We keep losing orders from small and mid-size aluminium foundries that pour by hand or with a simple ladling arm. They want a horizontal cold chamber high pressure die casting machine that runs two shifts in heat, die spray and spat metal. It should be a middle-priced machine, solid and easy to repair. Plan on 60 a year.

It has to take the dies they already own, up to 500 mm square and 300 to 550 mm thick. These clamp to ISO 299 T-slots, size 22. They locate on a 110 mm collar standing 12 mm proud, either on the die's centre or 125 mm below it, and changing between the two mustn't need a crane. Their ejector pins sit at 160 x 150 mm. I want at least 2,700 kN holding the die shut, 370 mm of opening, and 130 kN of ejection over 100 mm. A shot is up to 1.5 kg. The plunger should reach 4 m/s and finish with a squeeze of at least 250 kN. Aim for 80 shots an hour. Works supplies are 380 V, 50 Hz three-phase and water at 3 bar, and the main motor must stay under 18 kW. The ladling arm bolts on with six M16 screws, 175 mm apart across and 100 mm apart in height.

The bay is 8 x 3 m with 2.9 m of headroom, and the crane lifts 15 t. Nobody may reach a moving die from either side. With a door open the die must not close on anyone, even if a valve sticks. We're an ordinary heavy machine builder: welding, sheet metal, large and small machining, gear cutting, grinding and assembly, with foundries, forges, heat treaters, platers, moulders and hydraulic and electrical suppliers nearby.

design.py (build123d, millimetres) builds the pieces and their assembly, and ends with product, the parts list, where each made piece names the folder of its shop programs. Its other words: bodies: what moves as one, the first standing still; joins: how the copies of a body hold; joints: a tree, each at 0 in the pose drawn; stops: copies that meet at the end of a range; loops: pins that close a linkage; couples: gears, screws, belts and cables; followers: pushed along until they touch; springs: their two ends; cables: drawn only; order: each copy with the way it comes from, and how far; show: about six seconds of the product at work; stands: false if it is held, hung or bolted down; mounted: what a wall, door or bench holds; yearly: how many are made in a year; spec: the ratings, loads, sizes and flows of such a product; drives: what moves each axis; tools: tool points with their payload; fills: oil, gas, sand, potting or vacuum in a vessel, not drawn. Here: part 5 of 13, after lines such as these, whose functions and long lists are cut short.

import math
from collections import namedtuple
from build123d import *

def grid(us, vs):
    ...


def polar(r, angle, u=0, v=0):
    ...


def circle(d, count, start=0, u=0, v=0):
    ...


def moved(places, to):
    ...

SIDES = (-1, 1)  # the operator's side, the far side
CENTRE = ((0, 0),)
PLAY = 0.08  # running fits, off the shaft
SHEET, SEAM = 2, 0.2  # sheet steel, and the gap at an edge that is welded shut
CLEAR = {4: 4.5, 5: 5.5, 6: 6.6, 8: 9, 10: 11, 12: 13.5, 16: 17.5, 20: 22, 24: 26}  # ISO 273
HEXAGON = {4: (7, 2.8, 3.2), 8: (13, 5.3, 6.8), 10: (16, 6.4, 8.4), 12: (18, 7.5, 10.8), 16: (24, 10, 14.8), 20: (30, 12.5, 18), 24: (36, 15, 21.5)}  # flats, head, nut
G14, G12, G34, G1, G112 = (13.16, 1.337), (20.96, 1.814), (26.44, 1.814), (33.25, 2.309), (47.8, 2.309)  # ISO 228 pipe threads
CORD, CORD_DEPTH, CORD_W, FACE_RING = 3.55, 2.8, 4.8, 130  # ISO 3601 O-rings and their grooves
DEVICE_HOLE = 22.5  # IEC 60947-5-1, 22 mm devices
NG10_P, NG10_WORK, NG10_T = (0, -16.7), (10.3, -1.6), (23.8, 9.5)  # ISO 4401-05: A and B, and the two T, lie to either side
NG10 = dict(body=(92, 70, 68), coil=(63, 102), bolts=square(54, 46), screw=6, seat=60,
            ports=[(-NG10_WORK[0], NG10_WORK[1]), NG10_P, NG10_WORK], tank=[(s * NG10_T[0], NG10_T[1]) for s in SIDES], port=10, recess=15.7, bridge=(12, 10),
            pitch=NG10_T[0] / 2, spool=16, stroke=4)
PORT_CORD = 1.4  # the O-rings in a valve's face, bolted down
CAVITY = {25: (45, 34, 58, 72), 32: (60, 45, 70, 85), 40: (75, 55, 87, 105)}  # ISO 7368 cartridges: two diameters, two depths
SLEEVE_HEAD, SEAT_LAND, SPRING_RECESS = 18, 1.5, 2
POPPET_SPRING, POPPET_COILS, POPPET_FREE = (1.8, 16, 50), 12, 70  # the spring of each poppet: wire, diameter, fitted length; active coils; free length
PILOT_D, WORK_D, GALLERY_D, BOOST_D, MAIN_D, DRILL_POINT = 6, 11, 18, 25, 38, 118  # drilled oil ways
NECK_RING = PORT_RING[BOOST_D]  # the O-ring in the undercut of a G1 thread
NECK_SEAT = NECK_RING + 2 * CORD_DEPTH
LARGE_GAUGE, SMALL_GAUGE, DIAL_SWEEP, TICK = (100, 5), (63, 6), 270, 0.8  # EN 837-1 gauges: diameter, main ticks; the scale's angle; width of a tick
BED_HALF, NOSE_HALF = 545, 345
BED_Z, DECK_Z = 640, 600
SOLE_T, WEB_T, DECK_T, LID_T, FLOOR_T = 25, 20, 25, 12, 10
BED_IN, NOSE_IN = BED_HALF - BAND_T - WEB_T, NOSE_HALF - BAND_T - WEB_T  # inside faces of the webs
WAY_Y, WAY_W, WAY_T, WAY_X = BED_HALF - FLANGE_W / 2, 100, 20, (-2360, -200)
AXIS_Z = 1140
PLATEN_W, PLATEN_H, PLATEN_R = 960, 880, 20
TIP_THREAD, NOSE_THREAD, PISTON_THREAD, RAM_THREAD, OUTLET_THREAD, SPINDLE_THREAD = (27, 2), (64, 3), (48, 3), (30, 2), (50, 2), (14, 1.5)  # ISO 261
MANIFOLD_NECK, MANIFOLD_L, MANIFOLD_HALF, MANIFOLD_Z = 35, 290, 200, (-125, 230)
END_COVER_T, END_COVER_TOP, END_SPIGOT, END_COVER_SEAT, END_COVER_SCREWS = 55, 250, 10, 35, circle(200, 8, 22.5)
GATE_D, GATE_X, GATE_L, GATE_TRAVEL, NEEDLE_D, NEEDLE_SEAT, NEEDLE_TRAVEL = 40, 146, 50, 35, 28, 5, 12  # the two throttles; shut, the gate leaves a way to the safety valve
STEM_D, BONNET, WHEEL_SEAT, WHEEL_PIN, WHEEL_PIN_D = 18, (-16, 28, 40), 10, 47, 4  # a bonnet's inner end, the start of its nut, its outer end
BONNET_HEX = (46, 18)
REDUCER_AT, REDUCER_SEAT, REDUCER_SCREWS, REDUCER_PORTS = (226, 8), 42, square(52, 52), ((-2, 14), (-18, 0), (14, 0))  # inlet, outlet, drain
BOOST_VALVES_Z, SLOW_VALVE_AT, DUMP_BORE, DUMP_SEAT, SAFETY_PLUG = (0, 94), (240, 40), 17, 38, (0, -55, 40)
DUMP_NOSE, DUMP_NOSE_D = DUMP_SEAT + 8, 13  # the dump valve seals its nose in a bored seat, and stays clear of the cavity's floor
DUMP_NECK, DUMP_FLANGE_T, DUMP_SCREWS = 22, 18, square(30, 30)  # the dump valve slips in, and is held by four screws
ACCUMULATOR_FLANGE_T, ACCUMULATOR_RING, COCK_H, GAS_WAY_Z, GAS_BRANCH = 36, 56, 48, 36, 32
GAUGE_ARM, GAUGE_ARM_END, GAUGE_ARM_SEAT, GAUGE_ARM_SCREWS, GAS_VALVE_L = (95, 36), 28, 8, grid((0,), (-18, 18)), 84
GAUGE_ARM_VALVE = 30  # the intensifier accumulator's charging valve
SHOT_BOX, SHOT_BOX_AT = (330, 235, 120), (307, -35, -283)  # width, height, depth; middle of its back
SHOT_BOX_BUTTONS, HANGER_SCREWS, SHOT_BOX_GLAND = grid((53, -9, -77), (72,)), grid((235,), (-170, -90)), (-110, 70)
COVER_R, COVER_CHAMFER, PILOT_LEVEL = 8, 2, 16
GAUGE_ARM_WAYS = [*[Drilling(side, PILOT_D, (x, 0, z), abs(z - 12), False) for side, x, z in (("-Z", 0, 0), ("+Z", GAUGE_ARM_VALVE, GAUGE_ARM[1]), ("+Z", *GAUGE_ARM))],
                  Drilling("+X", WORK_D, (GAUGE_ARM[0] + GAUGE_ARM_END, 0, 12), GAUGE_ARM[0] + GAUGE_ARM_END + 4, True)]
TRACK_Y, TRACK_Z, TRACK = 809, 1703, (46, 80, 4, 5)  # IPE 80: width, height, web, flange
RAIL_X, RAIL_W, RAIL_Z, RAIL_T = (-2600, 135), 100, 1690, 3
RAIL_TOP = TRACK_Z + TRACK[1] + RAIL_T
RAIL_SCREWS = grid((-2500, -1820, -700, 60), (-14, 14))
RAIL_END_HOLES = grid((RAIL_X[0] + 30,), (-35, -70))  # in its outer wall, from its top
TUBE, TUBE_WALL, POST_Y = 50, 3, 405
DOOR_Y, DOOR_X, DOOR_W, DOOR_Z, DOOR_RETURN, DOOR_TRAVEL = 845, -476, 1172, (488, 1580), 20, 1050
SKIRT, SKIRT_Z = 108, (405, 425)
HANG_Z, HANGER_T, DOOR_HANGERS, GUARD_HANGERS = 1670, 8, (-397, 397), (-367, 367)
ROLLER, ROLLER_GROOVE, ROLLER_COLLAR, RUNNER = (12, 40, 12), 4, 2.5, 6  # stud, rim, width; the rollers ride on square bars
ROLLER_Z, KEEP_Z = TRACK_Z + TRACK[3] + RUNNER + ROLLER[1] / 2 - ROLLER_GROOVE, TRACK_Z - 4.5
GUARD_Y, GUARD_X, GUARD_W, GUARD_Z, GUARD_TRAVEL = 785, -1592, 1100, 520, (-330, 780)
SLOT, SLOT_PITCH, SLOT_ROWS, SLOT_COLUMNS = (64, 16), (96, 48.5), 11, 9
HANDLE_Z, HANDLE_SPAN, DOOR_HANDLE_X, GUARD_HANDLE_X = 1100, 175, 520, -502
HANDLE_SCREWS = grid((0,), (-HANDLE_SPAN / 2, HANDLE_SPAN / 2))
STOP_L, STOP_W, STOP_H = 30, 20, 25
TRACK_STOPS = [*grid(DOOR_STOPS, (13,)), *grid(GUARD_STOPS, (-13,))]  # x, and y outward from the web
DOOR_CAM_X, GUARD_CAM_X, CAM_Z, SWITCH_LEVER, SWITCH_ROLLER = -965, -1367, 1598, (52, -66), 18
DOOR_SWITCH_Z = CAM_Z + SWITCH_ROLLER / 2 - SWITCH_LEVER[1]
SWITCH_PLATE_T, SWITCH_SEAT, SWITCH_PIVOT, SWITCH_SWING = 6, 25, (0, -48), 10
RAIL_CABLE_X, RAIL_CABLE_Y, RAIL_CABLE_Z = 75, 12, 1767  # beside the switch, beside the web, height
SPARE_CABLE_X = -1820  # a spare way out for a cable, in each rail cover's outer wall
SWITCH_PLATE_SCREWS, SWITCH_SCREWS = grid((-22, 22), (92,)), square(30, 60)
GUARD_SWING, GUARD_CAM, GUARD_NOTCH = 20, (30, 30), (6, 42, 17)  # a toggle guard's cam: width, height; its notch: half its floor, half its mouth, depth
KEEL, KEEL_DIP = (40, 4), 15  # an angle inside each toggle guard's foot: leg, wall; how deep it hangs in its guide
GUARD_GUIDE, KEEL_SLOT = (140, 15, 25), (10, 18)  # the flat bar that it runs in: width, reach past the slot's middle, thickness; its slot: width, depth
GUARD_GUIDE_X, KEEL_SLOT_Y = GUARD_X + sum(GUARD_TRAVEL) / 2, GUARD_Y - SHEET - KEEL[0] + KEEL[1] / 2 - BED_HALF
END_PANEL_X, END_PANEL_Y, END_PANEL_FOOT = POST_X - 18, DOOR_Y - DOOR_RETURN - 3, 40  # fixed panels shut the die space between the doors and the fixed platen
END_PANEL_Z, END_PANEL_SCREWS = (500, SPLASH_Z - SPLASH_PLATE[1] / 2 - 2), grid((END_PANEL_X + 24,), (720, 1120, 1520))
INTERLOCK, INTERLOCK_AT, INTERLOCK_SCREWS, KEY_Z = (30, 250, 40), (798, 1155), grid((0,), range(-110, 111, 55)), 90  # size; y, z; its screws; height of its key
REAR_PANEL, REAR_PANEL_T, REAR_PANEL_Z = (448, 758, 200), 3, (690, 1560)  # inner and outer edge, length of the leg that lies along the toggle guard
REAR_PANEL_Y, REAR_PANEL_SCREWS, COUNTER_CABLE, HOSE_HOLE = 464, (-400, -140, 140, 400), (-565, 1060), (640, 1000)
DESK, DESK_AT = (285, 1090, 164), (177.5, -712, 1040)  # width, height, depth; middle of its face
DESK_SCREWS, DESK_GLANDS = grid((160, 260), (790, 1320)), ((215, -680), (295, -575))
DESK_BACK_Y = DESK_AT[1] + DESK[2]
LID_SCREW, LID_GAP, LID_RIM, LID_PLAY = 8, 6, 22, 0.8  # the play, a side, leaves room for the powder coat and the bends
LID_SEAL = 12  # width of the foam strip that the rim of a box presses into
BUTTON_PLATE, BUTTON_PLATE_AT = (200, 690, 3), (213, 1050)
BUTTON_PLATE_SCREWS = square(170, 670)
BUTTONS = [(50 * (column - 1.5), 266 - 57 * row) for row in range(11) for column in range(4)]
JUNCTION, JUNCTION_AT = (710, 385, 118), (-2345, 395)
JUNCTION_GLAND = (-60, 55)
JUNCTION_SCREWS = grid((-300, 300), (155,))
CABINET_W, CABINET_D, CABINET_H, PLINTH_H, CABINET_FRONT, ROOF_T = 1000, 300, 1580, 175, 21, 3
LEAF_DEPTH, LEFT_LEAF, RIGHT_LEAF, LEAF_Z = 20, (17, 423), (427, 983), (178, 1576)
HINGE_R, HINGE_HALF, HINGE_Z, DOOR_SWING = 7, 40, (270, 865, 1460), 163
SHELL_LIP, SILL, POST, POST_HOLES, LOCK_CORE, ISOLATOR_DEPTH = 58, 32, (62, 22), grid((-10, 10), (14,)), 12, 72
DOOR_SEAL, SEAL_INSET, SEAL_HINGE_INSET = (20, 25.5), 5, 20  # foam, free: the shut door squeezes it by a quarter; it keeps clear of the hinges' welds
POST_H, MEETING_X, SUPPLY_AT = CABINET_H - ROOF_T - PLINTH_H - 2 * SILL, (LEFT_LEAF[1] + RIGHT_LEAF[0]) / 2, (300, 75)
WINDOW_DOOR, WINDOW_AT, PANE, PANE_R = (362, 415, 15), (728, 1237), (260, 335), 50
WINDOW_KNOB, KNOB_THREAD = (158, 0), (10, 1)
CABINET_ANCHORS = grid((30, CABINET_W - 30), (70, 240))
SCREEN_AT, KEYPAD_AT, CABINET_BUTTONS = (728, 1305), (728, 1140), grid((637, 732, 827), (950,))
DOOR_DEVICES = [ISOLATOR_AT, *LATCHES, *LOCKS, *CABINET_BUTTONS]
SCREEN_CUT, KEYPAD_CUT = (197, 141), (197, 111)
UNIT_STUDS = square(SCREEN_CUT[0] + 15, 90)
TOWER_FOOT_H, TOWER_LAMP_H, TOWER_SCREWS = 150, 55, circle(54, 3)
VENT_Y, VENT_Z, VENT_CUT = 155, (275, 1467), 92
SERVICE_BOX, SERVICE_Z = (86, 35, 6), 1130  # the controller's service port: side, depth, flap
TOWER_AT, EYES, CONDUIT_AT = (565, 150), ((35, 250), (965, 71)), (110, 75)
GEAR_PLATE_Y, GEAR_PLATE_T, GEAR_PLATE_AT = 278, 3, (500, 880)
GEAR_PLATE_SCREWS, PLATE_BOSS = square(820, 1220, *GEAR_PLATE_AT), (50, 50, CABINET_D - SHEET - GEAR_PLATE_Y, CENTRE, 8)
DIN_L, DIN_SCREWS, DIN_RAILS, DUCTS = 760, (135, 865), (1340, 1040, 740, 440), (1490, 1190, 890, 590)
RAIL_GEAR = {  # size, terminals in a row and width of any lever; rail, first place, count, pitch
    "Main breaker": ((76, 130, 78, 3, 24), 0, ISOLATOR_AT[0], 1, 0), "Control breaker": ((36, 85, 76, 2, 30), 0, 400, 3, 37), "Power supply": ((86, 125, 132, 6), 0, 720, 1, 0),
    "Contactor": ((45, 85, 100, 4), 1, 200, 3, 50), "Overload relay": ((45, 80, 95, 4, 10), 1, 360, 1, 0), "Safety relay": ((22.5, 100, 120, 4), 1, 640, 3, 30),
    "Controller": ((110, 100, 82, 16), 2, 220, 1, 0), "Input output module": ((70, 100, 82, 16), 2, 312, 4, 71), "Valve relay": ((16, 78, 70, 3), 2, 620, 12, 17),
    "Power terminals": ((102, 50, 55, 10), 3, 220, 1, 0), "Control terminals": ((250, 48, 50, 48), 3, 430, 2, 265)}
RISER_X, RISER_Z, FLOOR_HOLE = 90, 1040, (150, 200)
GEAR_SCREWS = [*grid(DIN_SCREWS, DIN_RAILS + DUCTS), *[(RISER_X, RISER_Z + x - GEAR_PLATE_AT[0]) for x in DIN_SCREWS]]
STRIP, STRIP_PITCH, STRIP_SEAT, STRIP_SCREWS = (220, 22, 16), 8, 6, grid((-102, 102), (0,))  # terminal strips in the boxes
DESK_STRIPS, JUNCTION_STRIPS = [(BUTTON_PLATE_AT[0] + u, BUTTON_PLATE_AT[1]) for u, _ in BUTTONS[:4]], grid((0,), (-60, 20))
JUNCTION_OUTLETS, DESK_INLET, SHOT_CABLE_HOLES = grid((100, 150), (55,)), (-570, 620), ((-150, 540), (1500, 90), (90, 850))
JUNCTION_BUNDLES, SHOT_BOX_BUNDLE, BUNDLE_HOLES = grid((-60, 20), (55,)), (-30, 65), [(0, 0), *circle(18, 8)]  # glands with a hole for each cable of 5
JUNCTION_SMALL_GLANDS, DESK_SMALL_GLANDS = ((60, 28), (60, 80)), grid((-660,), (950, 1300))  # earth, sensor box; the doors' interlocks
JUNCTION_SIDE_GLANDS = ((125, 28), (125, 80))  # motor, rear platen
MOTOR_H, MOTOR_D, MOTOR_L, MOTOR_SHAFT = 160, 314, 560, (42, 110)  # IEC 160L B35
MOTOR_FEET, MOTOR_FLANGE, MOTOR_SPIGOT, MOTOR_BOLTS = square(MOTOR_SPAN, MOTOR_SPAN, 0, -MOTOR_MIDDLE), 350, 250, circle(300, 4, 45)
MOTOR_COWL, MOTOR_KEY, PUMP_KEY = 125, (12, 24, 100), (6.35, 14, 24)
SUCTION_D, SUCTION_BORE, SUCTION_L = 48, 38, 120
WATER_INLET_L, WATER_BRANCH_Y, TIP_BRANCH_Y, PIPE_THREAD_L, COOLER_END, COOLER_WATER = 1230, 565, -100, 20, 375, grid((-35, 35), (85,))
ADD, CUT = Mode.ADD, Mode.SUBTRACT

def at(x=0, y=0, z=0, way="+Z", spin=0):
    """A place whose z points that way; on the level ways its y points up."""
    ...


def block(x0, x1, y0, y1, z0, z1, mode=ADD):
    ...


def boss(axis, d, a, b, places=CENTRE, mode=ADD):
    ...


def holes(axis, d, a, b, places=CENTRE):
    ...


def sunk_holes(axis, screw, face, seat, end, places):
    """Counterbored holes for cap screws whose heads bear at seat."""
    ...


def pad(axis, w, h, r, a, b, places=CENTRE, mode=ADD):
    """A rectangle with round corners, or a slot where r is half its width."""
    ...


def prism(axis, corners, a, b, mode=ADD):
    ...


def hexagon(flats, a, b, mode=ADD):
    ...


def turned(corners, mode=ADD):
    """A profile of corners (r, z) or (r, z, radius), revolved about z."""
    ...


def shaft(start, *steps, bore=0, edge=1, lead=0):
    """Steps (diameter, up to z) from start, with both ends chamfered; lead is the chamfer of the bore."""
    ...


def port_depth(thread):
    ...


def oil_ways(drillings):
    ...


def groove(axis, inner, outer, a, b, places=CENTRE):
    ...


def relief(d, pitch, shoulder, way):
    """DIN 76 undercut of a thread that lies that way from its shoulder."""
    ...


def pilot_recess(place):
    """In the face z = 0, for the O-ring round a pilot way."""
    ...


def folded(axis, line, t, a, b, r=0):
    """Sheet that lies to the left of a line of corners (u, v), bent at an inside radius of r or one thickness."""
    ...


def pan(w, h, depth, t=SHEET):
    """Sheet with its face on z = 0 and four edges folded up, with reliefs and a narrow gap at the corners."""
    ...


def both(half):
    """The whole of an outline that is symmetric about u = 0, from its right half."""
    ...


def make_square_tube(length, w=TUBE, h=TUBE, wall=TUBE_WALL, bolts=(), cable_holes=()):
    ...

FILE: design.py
def make_poppet(size):
    """Shut: its cone lies on the sleeve's seat. It lifts by a quarter of its size."""
    seat, r, top = -CAVITY[size][2], (size - PLAY) / 2, -size / 4
    edge = size / 2 - SEAT_LAND
    with BuildPart() as poppet:
        turned([(0, seat - 2), (edge - 2, seat - 2), (r, seat + r - edge), (r, top), (0, top)])
        holes("Z", POPPET_SPRING[1] + 1, SPRING_RECESS - POPPET_SPRING[2], top)
    return poppet.part


def make_poppet_spring():
    wire, d, length = POPPET_SPRING
    with BuildPart() as spring:
        boss("Z", d, 0, length)
        holes("Z", d - 2 * wire, 0, length)
    return spring.part


def shank_ring(bore, z, cord=1.5):
    groove("Z", bore - PLAY - 1.6 * cord, bore, z - 1, z + 1)
    with Locations((0, 0, z)):
        Torus((bore - PLAY - cord) / 2, cord / 2)


def valve_shank(neck, *body):
    """With the O-ring on its nose."""
    shaft(-DUMP_NOSE, (DUMP_NOSE_D - PLAY, 1 - DUMP_SEAT), (14, -10), (neck, 1), *body, edge=0.5)
    shank_ring(DUMP_NOSE_D, 4 - DUMP_NOSE)


def make_safety_valve():
    """It relieves the accumulators at 170 bar, and empties them when its coil loses power."""
    with BuildPart() as valve:
        valve_shank(G12[0], (16, 16), (40, 62), (20, 74))
        hexagon(27, 0, 14)
        pad("Y", 28, 28, 3, SAFETY_PLUG[1], 0, [(0, SAFETY_PLUG[2])])  # ISO 4400 plug
        holes("Z", 7, -DUMP_NOSE, 5 - DUMP_SEAT)
        holes("X", 5, -8, 8, [(0, 10 - DUMP_SEAT)])
    return valve.part


def sealed_ports(size, ports):
    """In a valve's face, z = 0, each with its O-ring."""
    holes("Z", size["port"], 0, size["bridge"][1] + 1, ports)
    holes("Z", size["recess"], 0, PORT_CORD - 0.1, ports)
    with Locations(*[(u, v, PORT_CORD / 2) for u, v in ports]):
        Torus(size["recess"] / 2 - 0.6 * PORT_CORD, PORT_CORD / 2)


def make_reducing_valve():
    """It is open from its inlet to its outlet until the set pressure is reached."""
    (inlet, outlet, _), level = REDUCER_PORTS, NG10["bridge"][1]
    with BuildPart() as valve:
        prism("Z", circle(104, 8, 22.5), 0, 52)
        shaft(52, (50, 66), (30, 92), edge=2)
        boss("Y", 16, -68, -40, [(0, 38)])
        boss("Y", 28, -76, -62, [(0, 38)])
        sunk_holes("Z", 10, 52, REDUCER_SEAT, 0, REDUCER_SCREWS)
        sealed_ports(NG10, REDUCER_PORTS)
        holes("Z", math.dist(inlet, outlet) + WORK_D, level, level + WORK_D, [((inlet[0] + outlet[0]) / 2, (inlet[1] + outlet[1]) / 2)])
    return valve.part


def solenoid_valve(size, coils):
    (length, width, height), (coil, reach) = size["body"], size["coil"]
    pad("Z", length, width, 3, 0, height)
    for s in coils:
        boss("X", coil - 1, s * length / 2, s * (length / 2 + reach - 12), [(0, height / 2)])
        boss("X", coil / 2, s * length / 2, s * (length / 2 + reach), [(0, height / 2)])
        pad("Z", 28, 28, 3, height / 2, height + 34, [(s * (length / 2 + 26), 0)])  # ISO 4400 plug
    sunk_holes("Z", size["screw"], height, size["seat"], 0, size["bolts"])


def make_relief_valve():
    with BuildPart() as valve:
        solenoid_valve(NG10, (1,))
        sealed_ports(NG10, [NG10_P, *NG10["tank"]])
    return valve.part


def make_spool_valve(size, coils=SIDES):
    """Five chambers lie along the spool's bore: pressure in the middle, a work port to either side, and outermost the tank's two, which a bridge joins."""
    (length, _, height), pitch, d, middle = size["body"], size["pitch"], size["port"], size["ports"][1][0]
    (bridge, level), reach = size["bridge"], 2.25 * pitch
    with BuildPart() as valve:
        solenoid_valve(size, coils)
        sealed_ports(size, size["ports"] + size["tank"])
        holes("X", size["spool"], middle + 4 - length / 2, middle + length / 2 - 4, [(0, height / 2)])
        holes("X", d, middle - reach, middle + reach, [size["bridge"]])
        for k, y in enumerate((bridge, *[v for _, v in size["ports"]], bridge), -2):
            a, b = (middle + (k + s / 4) * pitch for s in SIDES)
            holes("X", 1.7 * size["spool"], a, b, [(0, height / 2)])
            prism("X", [(y - 0.4 * d, level - 2), (y + 0.4 * d, level - 2), (d, height / 2), (-d, height / 2)], a, b, CUT)
    return valve.part


def make_spool(size, vented=False):
    """Centred, its two lands shut the work ports; if it is vented, the land at -z is short, and leaves its port open to the tank."""
    pitch, stroke, d = size["pitch"], size["stroke"], size["spool"]
    end, land, tail = size["body"][0] / 2 - 4 - stroke, (pitch + stroke) / 4, 2.25 * pitch + stroke
    with BuildPart() as spool:
        shaft(-end, (d - PLAY, end), bore=2, edge=0.3)
        for a, b in ((-tail, vented * stroke - pitch - land), (land - pitch, pitch - land), (pitch + land, tail)):
            groove("Z", d / 2, d, a, b)
    return spool.part


def make_screw_in_valve(port, w, t, knob):
    with BuildPart() as valve:
        shaft(-port[0] / 2, (port[0], 0), (knob, t + knob / 2))
        pad("Z", w, w, 4, 0, t)
    return valve.part


def make_dump_valve():
    """Its stem shuts the way from the nose to the cross hole."""
    with BuildPart() as valve:
        valve_shank(DUMP_NECK - PLAY)
        shank_ring(DUMP_NECK, -5)
        pad("Z", 42, 42, 4, 0, DUMP_FLANGE_T)
        holes("Z", CLEAR[5], 0, DUMP_FLANGE_T, DUMP_SCREWS)
        holes("Z", 8, 6 - DUMP_SEAT, DUMP_FLANGE_T)
        holes("Z", 5, -DUMP_NOSE, 0)
        holes("X", 4, -8, 8, [(0, 10 - DUMP_SEAT)])
    return valve.part


def make_bleed_valve():
    with BuildPart() as valve:
        shaft(-10, (G14[0], 1))
        hexagon(22, 0, 32)
        boss("X", 16, 0, 28, [(0, 19)])
        holes("X", 8, 12, 28, [(0, 19)])
    return valve.part


def make_valve_knob(stem):
    with BuildPart() as knob:
        shaft(-stem, (8 - PLAY, 0.2), (14, 6), (22, 16))
    return knob.part


def make_throttle_bonnet():
    inner, nut, outer = BONNET
    with BuildPart() as bonnet:
        shaft(inner, (G1[0], 1), (30, outer), bore=SPINDLE_THREAD[0])
        hexagon(BONNET_HEX[0], 0, BONNET_HEX[1])
        groove("Z", NECK_RING, NECK_SEAT, -CORD_W, 0)
        holes("Z", STEM_D, inner, nut)
        holes("Z", STEM_D + 2 * CORD_DEPTH, inner + 3, inner + 3 + CORD_W)
    return bonnet.part


def throttle_stem(head, travel):
    """From the back of its head, with z = 0 on the end cover's face."""
    shoulder = BONNET[1] - travel
    shaft(head - 1, (STEM_D - PLAY, shoulder), (SPINDLE_THREAD[0], BONNET[2]), (WHEEL_SEAT - PLAY, BONNET[2] + 24), edge=0.5)
    relief(*SPINDLE_THREAD, shoulder, 1)
    holes("X", WHEEL_PIN_D, -STEM_D, STEM_D, [(0, WHEEL_PIN)])


def make_speed_gate():
    """It slides across the accumulator's outlet; a hole through it evens out the pressure."""
    tip = GATE_X - MANIFOLD_L - END_COVER_T
    with BuildPart() as gate:
        shaft(tip, (GATE_D - PLAY, tip + GATE_L))
        throttle_stem(tip + GATE_L, GATE_TRAVEL)
        holes("Z", PILOT_D, tip, tip + GATE_L, [(0, 14)])
    return gate.part


def make_boost_needle():
    seat, back = NEEDLE_SEAT - END_COVER_T, BONNET[0] - NEEDLE_TRAVEL
    with BuildPart() as needle:
        turned([(0, seat - 10), (5, seat - 10), (NEEDLE_D / 2, seat + 5), (NEEDLE_D / 2, back), (0, back)])
        throttle_stem(back, GATE_TRAVEL)
    return needle.part


def wheel_seat():
    holes("Z", WHEEL_SEAT, BONNET[2], BONNET[2] + 26)
    holes("X", WHEEL_PIN_D, -20, 20, [(0, WHEEL_PIN)])


def handwheel(d, z):
    with Locations((0, 0, z)):
        Torus(0.43 * d, 0.07 * d)
        with PolarLocations(0.22 * d, 3):
            Box(0.42 * d, 0.1 * d, 0.06 * d)


def make_speed_handwheel():
    with BuildPart() as wheel:
        shaft(BONNET[2], (30, 69))
        handwheel(90, 58)
        wheel_seat()
    return wheel.part


def make_boost_knob():
    with BuildPart() as knob:
        shaft(BONNET[2], (30, 56), (46, 92), edge=2)
        wheel_seat()
    return knob.part


def make_gas_valve(port, length):
    with BuildPart() as valve:
        shaft(-10, (port[0], 0), (24, length - 25), (14, length - 4.2), (10 - PLAY, length + 4))
        hexagon(30, 0, 12)
        boss("Y", 18, -50 if port == G14 else -26, 0, [(0, GAS_BRANCH)])
        if port == G14:
            boss("Y", 14, 0, 22, [(0, 21)])  # holder of the burst disc
    return valve.part


def make_valve_wheel(d):
    with BuildPart() as wheel:
        handwheel(d, 0)
        boss("Z", 18, -4, 4)
        holes("Z", 10, -4, 4)
    return wheel.part


def make_gauge_arm():
    reach, high = GAUGE_ARM
    with BuildPart() as arm:
        pad("Z", reach + 2 * GAUGE_ARM_END, 2 * GAUGE_ARM_END, COVER_R, 0, high, [(reach / 2, 0)])
        sunk_holes("Z", 8, high, GAUGE_ARM_SEAT, 0, GAUGE_ARM_SCREWS)
        holes("Z", G14[0], high - port_depth(G14), high, grid((GAUGE_ARM_VALVE, reach), (0,)))
        pilot_recess((0, 0))
        oil_ways(GAUGE_ARM_WAYS)
    return arm.part


def make_gauge_cock():
    with BuildPart() as cock:
        shaft(-10, (G14[0], 0), (18, COCK_H))
        hexagon(22, 0, 10)
        hexagon(24, COCK_H - 22, COCK_H - 2)
        holes("Z", G14[0], COCK_H - 14, COCK_H)
        holes("Z", 4, -10, COCK_H)
    return cock.part


def make_gauge(d, main_ticks):
    """Bottom entry; the dial looks to +x."""
    middle, depth = d / 2 + 8, 0.2 * d
    with BuildPart() as gauge:
        boss("Z", G14[0], -11, 0)
        pad("Z", 15, 15, 0, 0, 14)
        boss("X", d - 4, -depth, depth, [(0, middle)])
        boss("X", d, depth - 8, depth, [(0, middle)])
        holes("X", d - 10, depth - 3, depth, [(0, middle)])
        with BuildSketch(Plane.YZ.offset(depth - 3)) as ticks:
            with Locations((0, middle)):
                for count, length in ((main_ticks, 0.1 * d), (5 * main_ticks - 4, 0.05 * d)):
                    with PolarLocations(d / 2 - 7 - length / 2, count, 90 - DIAL_SWEEP / 2, DIAL_SWEEP, endpoint=True):
                        Rectangle(length, TICK)
        extrude(ticks.sketch, -TICK / 2, mode=CUT)
        zero = 90 + DIAL_SWEEP / 2
        prism("X", [polar(r * d, zero + a, 0, middle) for r, a in ((0.28, 0), (0.1, 160), (0.1, 200))], depth - 3, depth - 2)  # pointer
        boss("X", 0.1 * d, depth - 3, depth - 1.5, [(0, middle)])
    return gauge.part


def make_box_hanger():
    with BuildPart() as hanger:
        folded("Y", [(SHOT_BOX_AT[0] - MANIFOLD_L, -120), (SHOT_BOX_AT[0] - MANIFOLD_L, 0), (-75, 0)], 4, -190, -10)
        holes("Z", CLEAR[8], -4, 0, moved(HANGER_SCREWS, (-MANIFOLD_L, 0)))
    return hanger.part


# ================================================================ guards
def make_tube_cap():
    """The tube's end is z = 0."""
    with BuildPart() as cap:
        pad("Z", TUBE, TUBE, 1.5 * TUBE_WALL, 0, 3)
        pad("Z", TUBE - 2 * TUBE_WALL, TUBE - 2 * TUBE_WALL, TUBE_WALL / 2, -8, 0)
        pad("Z", TUBE - 4 * TUBE_WALL, TUBE - 4 * TUBE_WALL, 1, -8, 0, mode=CUT)
    return cap.part


def make_rear_post():
    return make_square_tube(TRACK_Z + TRACK[1] - BED_Z, cable_holes=grid((-RAIL_CABLE_Y, RAIL_CABLE_Y), (RAIL_CABLE_Z - BED_Z,)))


def make_rear_cross_tube():
    return make_square_tube(2 * TRACK_Y - TUBE, bolts=[TRACK_Y - TUBE / 2 + s * WAY_Y for s in SIDES])


def make_track():
    w, h, web, flange = TRACK
    with BuildPart() as track:
        prism("X", both([(w / 2, 0), (w / 2, flange), (web / 2, flange), (web / 2, h - flange), (w / 2, h - flange), (w / 2, h)]), RAIL_X[0] + TUBE, RAIL_X[1] - TUBE)
        holes("Z", 6, h - flange, h, RAIL_SCREWS)
        holes("Z", CLEAR[8], 0, flange, [(x, s * y) for x, y in TRACK_STOPS for s in SIDES])  # it serves either side
    return track.part


def make_rail_cover(side):
    half, low, front = RAIL_W / 2, RAIL_Z - RAIL_TOP, RAIL_X[1]
    with BuildPart() as cover:
        folded("X", [(half, low), (half, 0), (-half, 0), (-half, low)], RAIL_T, RAIL_X[0], front - 2 * RAIL_T)
        folded("Y", [(front, low), (front, 0), (front - TUBE, 0)], RAIL_T, 3 * RAIL_T - half, half - 3 * RAIL_T)
        block(front - TUBE - 1, front, -half, half, low, low + TUBE + 1, CUT)
        holes("Z", CLEAR[6], -RAIL_T, 0, RAIL_SCREWS)
        for cam, wall in ((DOOR_CAM_X, side), (GUARD_CAM_X, -side)):
            holes("Y", 6, 0, wall * half, moved(SWITCH_PLATE_SCREWS, (cam + wall * SWITCH_LEVER[0], DOOR_SWITCH_Z - RAIL_TOP)))
            holes("Y", 12, 0, wall * half, [(cam + wall * (SWITCH_LEVER[0] - RAIL_CABLE_X), RAIL_CABLE_Z - RAIL_TOP)])
        holes("Y", 12, 0, side * half, [(SPARE_CABLE_X, RAIL_CABLE_Z - RAIL_TOP)])
        holes("Y", CLEAR[8], 0, side * half, RAIL_END_HOLES)
    return cover.part


def make_roller():
    """The collar of its stud bears on z = 0."""
    stud, d, w = ROLLER
    flats, head, _ = HEXAGON[stud]
    with BuildPart() as roller:
        shaft(-HANGER_T - 2, (stud, 0), (2 * stud, ROLLER_COLLAR), (d, ROLLER_COLLAR + w), edge=0.5)
        hexagon(flats, ROLLER_COLLAR + w, ROLLER_COLLAR + w + head)
        groove("Z", d - 2 * ROLLER_GROOVE, d + 1, ROLLER_COLLAR + (w - RUNNER) / 2 - 0.15, ROLLER_COLLAR + (w + RUNNER) / 2 + 0.15)
    return roller.part


def make_gusset():
    with BuildPart() as gusset:
        prism("Z", [(0, 0), (55, 0), (55, 6), (6, 55), (0, 55)], -3, 3)
    return gusset.part


def make_track_stop():
    with BuildPart() as stop:
        pad("Z", STOP_L, STOP_W, 0, 0, STOP_H)
        holes("Z", 8, 0, STOP_H)
    return stop.part


def side_returns(width, low, top):
    folded("Z", [(-width / 2, DOOR_RETURN), (-width / 2, 0), (width / 2, 0), (width / 2, DOOR_RETURN)], SHEET, low, top)


def handle_holes(x):
    holes("Y", CLEAR[6], 0, SHEET, moved(HANDLE_SCREWS, (x, HANDLE_Z)))


def make_door(side):
    """Its face is y = 0; the skirt leads the die spray back to the base."""
    with BuildPart() as door:
        side_returns(DOOR_W, DOOR_Z[0] + 6, DOOR_Z[1])
        folded("X", [(0, DOOR_Z[0] + 20), (0, DOOR_Z[0]), (SKIRT, SKIRT_Z[1]), (SKIRT, SKIRT_Z[0])], SHEET, 2 * SHEET - DOOR_W / 2, DOOR_W / 2 - 2 * SHEET)
        handle_holes(DOOR_HANDLE_X)
        if side > 0:
            mirror(about=Plane.YZ, mode=Mode.REPLACE)
    return door.part


def make_toggle_guard(side):
    slots = [((column - (SLOT_COLUMNS - row % 2 - 1) / 2) * SLOT_PITCH[0], HANDLE_Z + (row - SLOT_ROWS // 2) * SLOT_PITCH[1])
             for row in range(SLOT_ROWS) for column in range(SLOT_COLUMNS - row % 2)]
    with BuildPart() as guard:
        side_returns(GUARD_W, GUARD_Z + 2 * SHEET, HANG_Z - 2 * SHEET)
        folded("X", [(DOOR_RETURN, HANG_Z), (0, HANG_Z), (0, GUARD_Z), (DOOR_RETURN, GUARD_Z)], SHEET, 3 * SHEET - GUARD_W / 2, GUARD_W / 2 - 3 * SHEET)
        pad("Y", *SLOT, SLOT[1] / 2, 0, SHEET, slots, CUT)
        handle_holes(GUARD_HANDLE_X)
        if side > 0:
            mirror(about=Plane.YZ, mode=Mode.REPLACE)
    return guard.part


def make_door_hanger():
    with BuildPart() as hanger:
        prism("Z", both([(25, 0), (25, ROLLER_Z - HANG_Z + 20, 12)]), 0, HANGER_T)
        holes("Z", ROLLER[0], 0, HANGER_T, [(0, ROLLER_Z - HANG_Z)])
        holes("Z", 8, 0, HANGER_T, [(0, KEEP_Z - HANG_Z)])  # a screw under the track keeps the roller on its bar
    return hanger.part


def make_bow_handle(reach):
    half = HANDLE_SPAN / 2
    with BuildPart() as handle:
        with BuildLine(Plane.YZ):
            FilletPolyline((-half, 0), (-half, reach - 8), (half, reach - 8), (half, 0), radius=20)
        with BuildSketch():
            with Locations((0, -half)):
                Circle(8)
        sweep()
        holes("Z", 6, 0, 14, HANDLE_SCREWS)
    return handle.part


def make_door_guide():
    """It stands out from the web, y = 0, and holds the door's skirt in its fork."""
    fork, top = DOOR_Y - SKIRT - SHEET / 2 - BED_IN - WEB_T, SKIRT_Z[0] + 12
    with BuildPart() as guide:
        prism("X", [(0, top - 55), (fork + 14, top - 35), (fork + 14, top), (fork + 2, top), (fork + 2, top - 15), (fork - 2, top - 15), (fork - 2, top), (0, top)], -6, 6)
    return guide.part


def make_guard_keel():
    """The edge of one leg is welded to the guard's sheet; the other leg hangs in the guide over the guard's whole travel."""
    (leg, t), half = KEEL, GUARD_W / 2 - 3 * SHEET
    with BuildPart() as keel:
        prism("X", [(0, 0), (leg, 0), (leg, t), (t, t), (t, leg), (0, leg)], -half, half)
    return keel.part


def make_guard_guide():
    """It stands out from the bed's band, y = 0, at the middle of the guard's travel."""
    (width, past, t), (slot, depth) = GUARD_GUIDE, KEEL_SLOT
    with BuildPart() as guide:
        block(-width / 2, width / 2, 0, KEEL_SLOT_Y + past, 0, t)
        pad("Z", width, slot, 0, t - depth, t, [(0, KEEL_SLOT_Y)], CUT)
    return guide.part


def make_switch_plate():
    with BuildPart() as plate:
        pad("Z", 90, 152, 5, 0, SWITCH_PLATE_T, [(0, 31)])
        holes("Z", CLEAR[6], 0, SWITCH_PLATE_T, SWITCH_PLATE_SCREWS)
        holes("Z", 5, 0, SWITCH_PLATE_T, SWITCH_SCREWS)
    return plate.part


def make_limit_switch():
    with BuildPart() as switch:  # EN 50041, its head down
        pad("Z", 40, 76, 3, 0, 36)
        block(-16, 16, -58, -38, 14.2, 36)
        holes("Z", 7, 14, 30, [SWITCH_PIVOT])
        sunk_holes("Z", 5, 36, SWITCH_SEAT, 0, SWITCH_SCREWS)
    return switch.part


def make_switch_lever():
    with BuildPart() as lever:
        prism("Z", [*moved([(-6, 7), (-6, -4)], SWITCH_PIVOT), *moved([(4, -6), (4, 4)], SWITCH_LEVER)], 10, 14)
        boss("Z", SWITCH_ROLLER, 2, 10, [SWITCH_LEVER])
        boss("Z", 7 - PLAY, 10, 29.8, [SWITCH_PIVOT])
    return lever.part


def make_door_cam():
    with BuildPart() as cam:
        prism("Z", both([(35, -16), (35, -10), (15, 0)]), 0, 42)
    return cam.part


def make_guard_cam():
    """The switch's roller lies in its notch, x = 0, only while the guard is shut; everywhere else its top, z = 0, forces the contacts open."""
    (width, height), (floor, mouth, depth) = GUARD_CAM, GUARD_NOTCH
    with BuildPart() as cam:
        block(-30 - GUARD_TRAVEL[1], 30 - GUARD_TRAVEL[0], -width / 2, width / 2, -height, 0)
        prism("Y", both([(floor, -depth), (mouth, 0)]), -width, width, CUT)
    return cam.part


def end_panel_foot(side):
    holes("Y", CLEAR[8], side * PLATEN_W / 2, side * (PLATEN_W / 2 + SHEET), moved(END_PANEL_SCREWS, (-END_PANEL_X, 0)))


def interlock_holes(side):
    holes("X", CLEAR[5], 0, SHEET, moved(INTERLOCK_SCREWS, (side * INTERLOCK_AT[0], INTERLOCK_AT[1])))


def make_far_end_panel():
    """Like the other end panels, it has its inside at x = 0, and the machine's y and z."""
    with BuildPart() as panel:
        folded("Z", [(-DOOR_RETURN, END_PANEL_Y - SHEET), (0, END_PANEL_Y - SHEET), (0, PLATEN_W / 2), (END_PANEL_FOOT, PLATEN_W / 2)], SHEET, *END_PANEL_Z)
        block(0, END_PANEL_FOOT, 0, BED_HALF + 3, END_PANEL_Z[0], BED_Z + 3, CUT)
        end_panel_foot(1)
        interlock_holes(1)
    return panel.part


def make_near_end_panel():
    """From the operator's box to the door."""
    with BuildPart() as panel:
        folded("Z", [(-DOOR_RETURN, DESK_AT[1] - SHEET), (0, DESK_AT[1] - SHEET), (0, SHEET - END_PANEL_Y), (-DOOR_RETURN, SHEET - END_PANEL_Y)], SHEET, *END_PANEL_Z)
        interlock_holes(-1)
    return panel.part


def make_inner_end_panel():
    """From the platen to the operator's box."""
    with BuildPart() as panel:
        folded("Z", [(END_PANEL_FOOT, -PLATEN_W / 2), (0, -PLATEN_W / 2), (0, DESK_BACK_Y + 3)], SHEET, BED_Z + 3, END_PANEL_Z[1])
        end_panel_foot(-1)
    return panel.part


def make_rear_panel(side):
    """It shuts the toggle's room beside the rear platen, whose back is x = 0, at every die height."""
    (inner, outer, leg), t = REAR_PANEL, REAR_PANEL_T
    with BuildPart() as panel:
        folded("Z", [(0, side * inner), (0, side * (outer - t)), (leg, side * (outer - t))][::side], t, *REAR_PANEL_Z)
        holes("X", CLEAR[8], -t, 0, [(side * REAR_PANEL_Y, AXIS_Z + z) for z in REAR_PANEL_SCREWS])
        if side > 0:
            holes("X", 70, -t, 0, [HOSE_HOLE])
        else:
            holes("X", 12, -t, 0, [COUNTER_CABLE])
    return panel.part

def make_interlock():
    with BuildPart() as switch:  # ISO 14119 type 2
        pad("Z", *INTERLOCK[:2], 3, 0, INTERLOCK[2])
        pad("Z", 16, 7, 0, 10, INTERLOCK[2], [(0, KEY_Z)], CUT)
        holes("Z", 5, 0, 14, INTERLOCK_SCREWS)
    return switch.part


def make_interlock_key():
    """The door's inside is z = 0, and the switch's mouth x = 0."""
    middle = DOOR_Y - SHEET - INTERLOCK_AT[0]
    with BuildPart() as key:
        folded("Y", [(-45, 0), (-5, 0), (-5, middle + 5)], 3, -15, 15)
        block(-6, 24, -1.5, 1.5, middle - 5, middle + 5)
        block(10, 18, -2, 2, middle - 2, middle + 2, CUT)  # for the locking bolt
    return key.part


# ================================================================ controls
def make_desk():
    """The operator's box; its face is z = 0, and its x runs against the machine's."""
    w, h, depth = DESK
    middle = (DESK_AT[0] - BUTTON_PLATE_AT[0], BUTTON_PLATE_AT[1] - DESK_AT[2])
    with BuildPart() as desk:
        pan(w, h, depth)
        pad("Z", BUTTON_PLATE[0] - 12, BUTTON_PLATE[1] - 40, 4, 0, SHEET, [middle], CUT)
        holes("Z", 4, 0, SHEET, moved(BUTTON_PLATE_SCREWS, middle))
        holes("Y", 20, -h / 2, SHEET - h / 2, [(DESK_AT[0] - x, y - DESK_AT[1]) for x, y in DESK_GLANDS])
        holes("X", 20, w / 2 - SHEET, w / 2, [(DESK_INLET[1] - DESK_AT[2], DESK_INLET[0] - DESK_AT[1])])
        holes("X", 20, w / 2 - SHEET, w / 2, [(z - DESK_AT[2], y - DESK_AT[1]) for y, z in DESK_SMALL_GLANDS])
    return desk.part


def make_desk_back():
    with BuildPart() as back:
        pad("Z", DESK[0] - 2 * SHEET, DESK[1] - 2 * SHEET, 2, 0, 3)
        holes("Z", CLEAR[12], 0, 3, moved(DESK_SCREWS, (-DESK_AT[0], -DESK_AT[2])))
        holes("Z", 4, 0, 3, [(x - DESK_AT[0], z + u - DESK_AT[2]) for x, z in DESK_STRIPS for u, _ in STRIP_SCREWS])
    return back.part


def make_button_plate():
    w, h, t = BUTTON_PLATE
    with BuildPart() as plate:
        pad("Z", w, h, 4, 0, t)
        holes("Z", DEVICE_HOLE, 0, t, BUTTONS)
        holes("Z", CLEAR[4], 0, t, BUTTON_PLATE_SCREWS)
    return plate.part


def make_device(kind):
    """A 22 mm panel device; the panel's face is z = 0."""
    with BuildPart() as device:
        shaft(-45, (20, -16), (22, 0), (29, 6))
        if kind == "lamp":
            turned([(0, 6), (12, 6), (12, 13, 6), (0, 13)])
        elif kind == "button":
            shaft(6, (23, 12))
        elif kind == "selector":
            shaft(6, (24, 11))
            pad("Z", 8, 28, 3, 11, 26)
        else:
            turned([(0, 6), (10, 6), (10, 20), (20, 20), (20, 34, 8), (0, 34)])
    return device.part


def make_box(size, strips, back_holes=(), side_holes=(), glands=()):
    """A sheet steel box with its back on z = 0 and its corners welded shut; the lid's screws go into its top and bottom."""
    w, h, depth = size
    with BuildPart() as box:
        pan(w, h, depth)
        holes("Y", 4, -h / 2, h / 2, grid((-w / 4, w / 4), (depth - LID_SCREW,)))
        holes("Z", 4, 0, SHEET, [p for strip in strips for p in moved(STRIP_SCREWS, strip)])
        if back_holes:
            holes("Z", CLEAR[8], 0, SHEET, back_holes)
        if side_holes:
            holes("X", DEVICE_HOLE, -w / 2, SHEET - w / 2, side_holes)
        for axis, d, wall, place in glands:
            holes(axis, d, wall, wall - math.copysign(SHEET, wall), [place])
    return box.part


def make_shot_box():
    return make_box(SHOT_BOX, CENTRE, side_holes=SHOT_BOX_BUTTONS, glands=[("Y", 20, -SHOT_BOX[1] / 2, SHOT_BOX_GLAND), ("Y", 40, -SHOT_BOX[1] / 2, SHOT_BOX_BUNDLE)])


def make_junction_box():
    w, h, _ = JUNCTION
    glands = [("X", 40, -w / 2, JUNCTION_GLAND), *[("X", 20, s * w / 2, p) for s, p in zip(SIDES, JUNCTION_SIDE_GLANDS)], *[("Y", 20, h / 2, p) for p in JUNCTION_OUTLETS],
              *[("X", 20, s * w / 2, p) for s, p in zip(SIDES, JUNCTION_SMALL_GLANDS)], *[("Y", 40, h / 2, p) for p in JUNCTION_BUNDLES]]
    return make_box(JUNCTION, JUNCTION_STRIPS, JUNCTION_SCREWS, glands=glands)


def make_box_lid(size):
    w, h, _ = size
    with BuildPart() as lid:
        pan(w + 2 * (SHEET + LID_PLAY), h + 2 * (SHEET + LID_PLAY), LID_RIM)
        holes("Y", CLEAR[4], -h, h, grid((-w / 4, w / 4), (LID_SCREW + LID_GAP,)))
    return lid.part


def make_lid_seal(size):
    w, h = (side + 2 * LID_PLAY for side in size[:2])
    with BuildPart() as seal:
        pad("Z", w, h, 0, SHEET, LID_GAP + 0.5)
        fillet(seal.edges().group_by(Axis.Z)[0], SHEET)
        pad("Z", w - 2 * LID_SEAL, h - 2 * LID_SEAL, 0, 0, LID_RIM, mode=CUT)
    return seal.part


def make_cabinet_shell():
    w, d, front = CABINET_W, CABINET_D, CABINET_FRONT
    with BuildPart() as shell:
        folded("Z", [(w - SHELL_LIP, front), (w, front), (w, d), (0, d), (0, front), (SHELL_LIP, front)], SHEET, 0, CABINET_H - ROOF_T)
        pad("X", VENT_CUT, VENT_CUT, 0, 0, SHEET, grid((VENT_Y,), VENT_Z), CUT)
        holes("X", 40, 0, SHEET, [CONDUIT_AT])
        holes("X", 20, 0, SHEET, [(VENT_Y, SERVICE_Z)])
        holes("Y", 40, d - SHEET, d, [SUPPLY_AT])
    return shell.part


def make_cabinet_roof():
    with BuildPart() as roof:
        pad("Z", CABINET_W, CABINET_D - CABINET_FRONT, 2 * SHEET, 0, ROOF_T, [(CABINET_W / 2, (CABINET_D + CABINET_FRONT) / 2)])
        holes("Z", CLEAR[12], 0, ROOF_T, [*EYES, TOWER_AT])
        holes("Z", 4, 0, ROOF_T, moved(TOWER_SCREWS, TOWER_AT))
    return roof.part


def make_cabinet_floor():
    """The front of the plinth and the floor over it, which follows the shell's walls and is slit for its lips."""
    front, inside, r = CABINET_FRONT - SEAM, CABINET_FRONT + SHEET, SHEET + SEAM
    wall = [(0, front), (SHELL_LIP + SEAM, front), (SHELL_LIP + SEAM, inside), (SHEET, inside, r), (SHEET, CABINET_D - SHEET, r), (SHELL_LIP, CABINET_D - SHEET), (0, CABINET_D)]
    with BuildPart() as floor:
        folded("X", [(CABINET_D - SHEET, PLINTH_H), (0, PLINTH_H), (0, 0), (CABINET_FRONT, 0)], SHEET, SHEET, CABINET_W - SHEET)
        for corners in (wall, [(CABINET_W - x, *rest) for x, *rest in wall]):
            prism("Z", corners, PLINTH_H - SHEET, PLINTH_H, CUT)
        holes("Z", 70, PLINTH_H - SHEET, PLINTH_H, [FLOOR_HOLE])
        holes("Z", CLEAR[12], PLINTH_H - SHEET, PLINTH_H, CABINET_ANCHORS)  # for the foundation's anchor rods
    return floor.part


def make_cabinet_sill():
    """Over and under the opening, for the doors' seals and the post."""
    with BuildPart() as sill:
        folded("X", [(SILL, SILL), (0, SILL), (0, 0)], SHEET, SHELL_LIP - CABINET_W / 2, CABINET_W / 2 - SHELL_LIP)
        holes("Z", 4, SILL - SHEET, SILL, [p for s in SIDES for p in moved(POST_HOLES, (s * (CABINET_W / 2 - MEETING_X), 0))])
    return sill.part


def make_cabinet_post():
    """The doors meet on it, and their locks catch behind it; it comes out to let the gear plate pass."""
    with BuildPart() as post:
        pan(POST[0], POST_H, POST[1])
        holes("Y", CLEAR[4], -POST_H, POST_H, POST_HOLES)
    return post.part


def make_door_seal(leaf):
    (width, height), w, h = DOOR_SEAL, leaf[1] - leaf[0] - SEAL_INSET - SEAL_HINGE_INSET, LEAF_Z[1] - LEAF_Z[0] - 2 * SEAL_INSET
    middle = [(math.copysign(SEAL_HINGE_INSET - SEAL_INSET, leaf[0] - MEETING_X) / 2, 0)]
    with BuildPart() as seal:
        pad("Z", w, h, width + 4, SHEET, SHEET + height, middle)
        pad("Z", w - 2 * width, h - 2 * width, 4, SHEET, SHEET + height, middle, CUT)
    return seal.part


def make_lock():
    with BuildPart() as lock:
        shaft(-18, (22, 0), (28, 5), bore=LOCK_CORE)
    return lock.part


def make_lock_tongue():
    behind = -CABINET_FRONT - POST[1]
    with BuildPart() as tongue:
        shaft(behind - 1, (LOCK_CORE - PLAY, 5))
        block(-1, 1, -4, 4, 1, 5, CUT)
        pad("Z", 54, 24, 4, behind - 10, behind, [(18, 0)])
        for s in SIDES:  # ramps, which draw the door onto its seal
            prism("X", [(s, behind), (s * 12, behind), (s * 12, behind - 8)], LOCK_CORE / 2 + 1, 45, CUT)
    return tongue.part


def make_isolator():
    """Its three poles sit behind the door, on the bush of its handle."""
    with BuildPart() as switch:
        pad("Z", 72, 84, 4, -ISOLATOR_DEPTH, -8)
        holes("Z", 22, -19, -8)
    return switch.part


def make_grommet(d, wall):
    with BuildPart() as grommet:
        shaft(-wall - 2, (d + 2, -wall), (d, 0), (d + 4, 2), bore=d - 5, edge=0.8)
    return grommet.part


def make_weld_stud():
    """Its flange bears the cable's lug."""
    with BuildPart() as stud:
        shaft(0, (14, 1), (8, 16), edge=0.3)
        turned([(0, 1), (8.9, 1), (8.9, 2.2), (6.3, 3.4), (0, 3.4)])  # DIN 6923 M8
        hexagon(HEXAGON[8][0], 1, 9)
    return stud.part


def on_leaf(leaf, places):
    """Places on the cabinet's front, as they lie on a door that is seen from inside."""
    return [(sum(leaf) / 2 - x, z - sum(LEAF_Z) / 2) for x, z in places if leaf[0] < x < leaf[1]]


def make_cabinet_door(leaf):
    with BuildPart() as door:
        pan(leaf[1] - leaf[0], LEAF_Z[1] - LEAF_Z[0], LEAF_DEPTH)
        holes("Z", DEVICE_HOLE, 0, SHEET, on_leaf(leaf, DOOR_DEVICES))
        if leaf == RIGHT_LEAF:
            pad("Z", *SCREEN_CUT, 0, 0, SHEET, on_leaf(leaf, [SCREEN_AT]), CUT)
            pad("Z", *KEYPAD_CUT, 0, 0, SHEET, on_leaf(leaf, [KEYPAD_AT]), CUT)
            holes("Z", CLEAR[4], 0, SHEET, on_leaf(leaf, moved(UNIT_STUDS, SCREEN_AT) + moved(UNIT_STUDS, KEYPAD_AT)))
    return door.part


def make_window_door():
    with BuildPart() as door:
        pan(*WINDOW_DOOR)
        pad("Z", *PANE, PANE_R, 0, SHEET, mode=CUT)
        holes("Z", KNOB_THREAD[0], 0, SHEET, [WINDOW_KNOB])
    return door.part


def make_window_rubber():
    w, h = PANE
    with BuildPart() as rubber:
        pad("Z", w + 16, h + 16, PANE_R + 8, -4, 0)
        pad("Z", w, h, PANE_R, 0, 5)
        pad("Z", w - 20, h - 20, PANE_R - 10, -4, 5, mode=CUT)
        pad("Z", w - 8, h - 8, PANE_R - 4, 1, 5, mode=CUT)
    return rubber.part


def make_window_pane():
    with BuildPart() as pane:
        pad("Z", PANE[0] - 8, PANE[1] - 8, PANE_R - 4, 1, 4)
    return pane.part


def make_hinge_half(pin):
    """One half of a weld-on hinge; its flat looks to +x."""
    with BuildPart() as half:
        boss("Z", 2 * HINGE_R - 0.4, 0, HINGE_HALF)
        block(0, HINGE_R, -5.5, 5.5, 0, HINGE_HALF)
        if pin:
            boss("Z", 7 - PLAY, HINGE_HALF, HINGE_HALF + 22)
        else:
            holes("Z", 7, 0, 24)
    return half.part


def make_door_fitting(w, h, t, grip):
    """A handle with a bush of 22 through the door."""
    with BuildPart() as fitting:
        shaft(-18, (22, 1))
        pad("Z", w, h, 5, 0, t)
        pad("Z", *grip[:2], 4, t, t + grip[2])
    return fitting.part


def make_panel_unit(cut, depth, face):
    """A screen or keypad in its cut-out."""
    with BuildPart() as unit:
        pad("Z", cut[0] + 26, cut[1] + 17, 5, 0, 6)
        pad("Z", cut[0] - 1, cut[1] - 1, 0, -depth, 0)
        boss("Z", 4, -10, 0, UNIT_STUDS)
        pad("Z", *face, 2, 5, 6, mode=CUT)
    return unit.part


def make_service_port():
    side, depth, flap = SERVICE_BOX
    with BuildPart() as port:
        pad("Z", side, side, 4, 0, depth - flap)
        pad("Z", side - flap, side - flap, 4, depth - flap, depth)
        shaft(-SHEET - 6, (20, 0), edge=0.5)
        holes("Z", 14, -SHEET - 6, 0)
    return port.part


def make_vent(depth):
    with BuildPart() as vent:
        pad("Z", 120, 120, 5, 0, 6)
        pad("Z", VENT_CUT, VENT_CUT, 0, -depth, 0)
        pad("Z", 100, 6, 0, 2, 6, grid((0,), range(-44, 45, 11)), CUT)
        holes("Z", 84, -depth, 3)
    return vent.part


def make_eye_bolt():
    with BuildPart() as eye:  # DIN 580 M12
        shaft(-20.5, (12, 0), (30, 8))
        with Locations(at(0, 0, 27, "-Y")):
            Torus(21, 5.5)
    return eye.part


def make_tower_foot():
    with BuildPart() as foot:
        turned([(0, 0), (35, 0), (35, 5), (14, 5), (11, 25), (11, 105), (25, 115), (25, TOWER_FOOT_H), (0, TOWER_FOOT_H)])
        holes("Z", CLEAR[4], 0, 5, TOWER_SCREWS)
    return foot.part


def make_gear_plate():
    with BuildPart() as plate:
        pad("Z", 880, 1280, 5, 0, GEAR_PLATE_T, [GEAR_PLATE_AT])
        holes("Z", CLEAR[8], 0, GEAR_PLATE_T, GEAR_PLATE_SCREWS)
        holes("Z", 5, 0, GEAR_PLATE_T, GEAR_SCREWS)
    return plate.part


def make_din_rail():
    with BuildPart() as rail:  # EN 60715, 35 x 7.5
        prism("X", both([(13.5, 0), (13.5, 6.5), (17.5, 6.5), (17.5, 7.5), (12.5, 7.5), (12.5, 1)]), -DIN_L / 2, DIN_L / 2)
        holes("Z", CLEAR[5], 0, 1, moved(grid(DIN_SCREWS, (0,)), (-GEAR_PLATE_AT[0], 0)))
    return rail.part


def make_terminal_strip():
    with BuildPart() as strip:
        pad("Z", *STRIP[:2], 2, 0, STRIP[2])
        sunk_holes("Z", 4, STRIP[2], STRIP_SEAT, 0, STRIP_SCREWS)
    return strip.part


def make_duct():
    with BuildPart() as duct:
        prism("X", both([(20, 0), (20, 60), (18, 60), (18, 1)]), -DIN_L / 2, DIN_L / 2)
        pad("Y", 12, 90, 0, -20, 20, grid(range(-350, 351, 25), (60,)), CUT)
        holes("Z", CLEAR[5], 0, 1, moved(grid(DIN_SCREWS, (0,)), (-GEAR_PLATE_AT[0], 0)))
    return duct.part


def make_din_device(w, h, depth, ways, lever=0):
    """It snaps over the lips of a rail whose foot is z = 0. A row of terminal screws lies along each end."""
    nose, shoulder = min(22, h / 6), 0.7 * depth
    screws = grid([w * (k + 0.5) / ways - w / 2 for k in range(ways)], (7 - h / 2, h / 2 - 7))
    with BuildPart() as device:
        prism("X", both([(17.5, 7.5), (17.5, 6.5), (17, 6.5), (17, 4), (h / 2, 4), (h / 2, shoulder), (nose, shoulder), (nose, depth)]), -w / 2, w / 2)
        holes("Z", min(8, 0.7 * w / ways), shoulder - 5, shoulder, screws)
        if lever:
            block(-lever / 2, lever / 2, 0, 8, depth, depth + 9)
    return device.part


def make_controller():
    """The processor, and beside it the modules that plug into its bus."""
    (head, _, origin, *_), (module, _, start, count, pitch) = RAIL_GEAR["Controller"], RAIL_GEAR["Input output module"]
    processor, extension = make_din_device(*head), make_din_device(*module)
    places = [(start - origin + k * pitch, 0) for k in range(count)]
    with BuildPart() as controller:
        add(processor)
        block(0, places[-1][0], -10, 10, 20, 40)
        with Locations(*places):
            add(extension)
    return controller.part


# ================================================================ oil and water
def make_motor():
    """Its shaft points to +z from the flange's face, and its feet lie at -y."""
    cowl = Pos(0, 0, -MOTOR_L) * make_motor_cowl()
    with BuildPart() as motor:
        shaft(-MOTOR_L + MOTOR_COWL, (276, -86), (240, -15), (MOTOR_FLANGE, 0), (MOTOR_SPIGOT - 0.03, 5))
        with BuildSketch(Plane.XY.offset(-94)):
            with PolarLocations(0.45 * MOTOR_D, 36):
                Rectangle(0.1 * MOTOR_D, 5.5)
        extrude(amount=94 + MOTOR_COWL - MOTOR_L)
        for s in SIDES:
            block(s * 82, s * 148, -MOTOR_H, 20 - MOTOR_H, -384, -86)
            block(s * 82, s * 107, -MOTOR_H, -80, -384, -86)
            block(s * 112, s * MOTOR_H, 20 - MOTOR_H, -70, -384, -86, CUT)  # room for the feet's screws
        pad("Y", 165, 165, 10, 125, 255, [(0, -170)])  # terminal box
        holes("Y", 14.5, -MOTOR_H, 20 - MOTOR_H, MOTOR_FEET)
        holes("Z", 18.5, -15, 0, MOTOR_BOLTS)
        holes("Z", MOTOR_SHAFT[0] + 0.1, -400, 5)
        holes("Z", 161, -353, -122)
        add(cowl)
    return motor.part


def make_motor_cowl():
    with BuildPart() as cowl:
        turned([(0, 0), (MOTOR_D / 2, 0, 30), (MOTOR_D / 2, MOTOR_COWL), (MOTOR_D / 2 - 3, MOTOR_COWL), (MOTOR_D / 2 - 3, 3, 27), (0, 3)])
        with BuildSketch():
            for r in range(112, 30, -18):
                Circle(r + 4)
                Circle(r - 4, mode=CUT)
            with PolarLocations(0, 3):
                Rectangle(MOTOR_D, 12, mode=CUT)
        extrude(amount=3, mode=CUT)
    return cowl.part


def make_keyed_shaft(d, out, inside, key):
    width, top, length = key
    with BuildPart() as spindle:
        shaft(-inside, (d, out))
        block(-width / 2, width / 2, 0, top, out - length - 3, out - 3)
    return spindle.part


def make_motor_rotor():
    spindle = make_keyed_shaft(*MOTOR_SHAFT, 399.8, MOTOR_KEY)
    with BuildPart() as rotor:
        add(spindle)
        boss("Z", 160, -350, -125)
    return rotor.part


def make_suction_pipe():
    with BuildPart() as pipe:
        shaft(0, (G112[0], PIPE_THREAD_L + 5), (SUCTION_D, SUCTION_L - PIPE_THREAD_L - 5), (G112[0], SUCTION_L), bore=SUCTION_BORE)
    return pipe.part
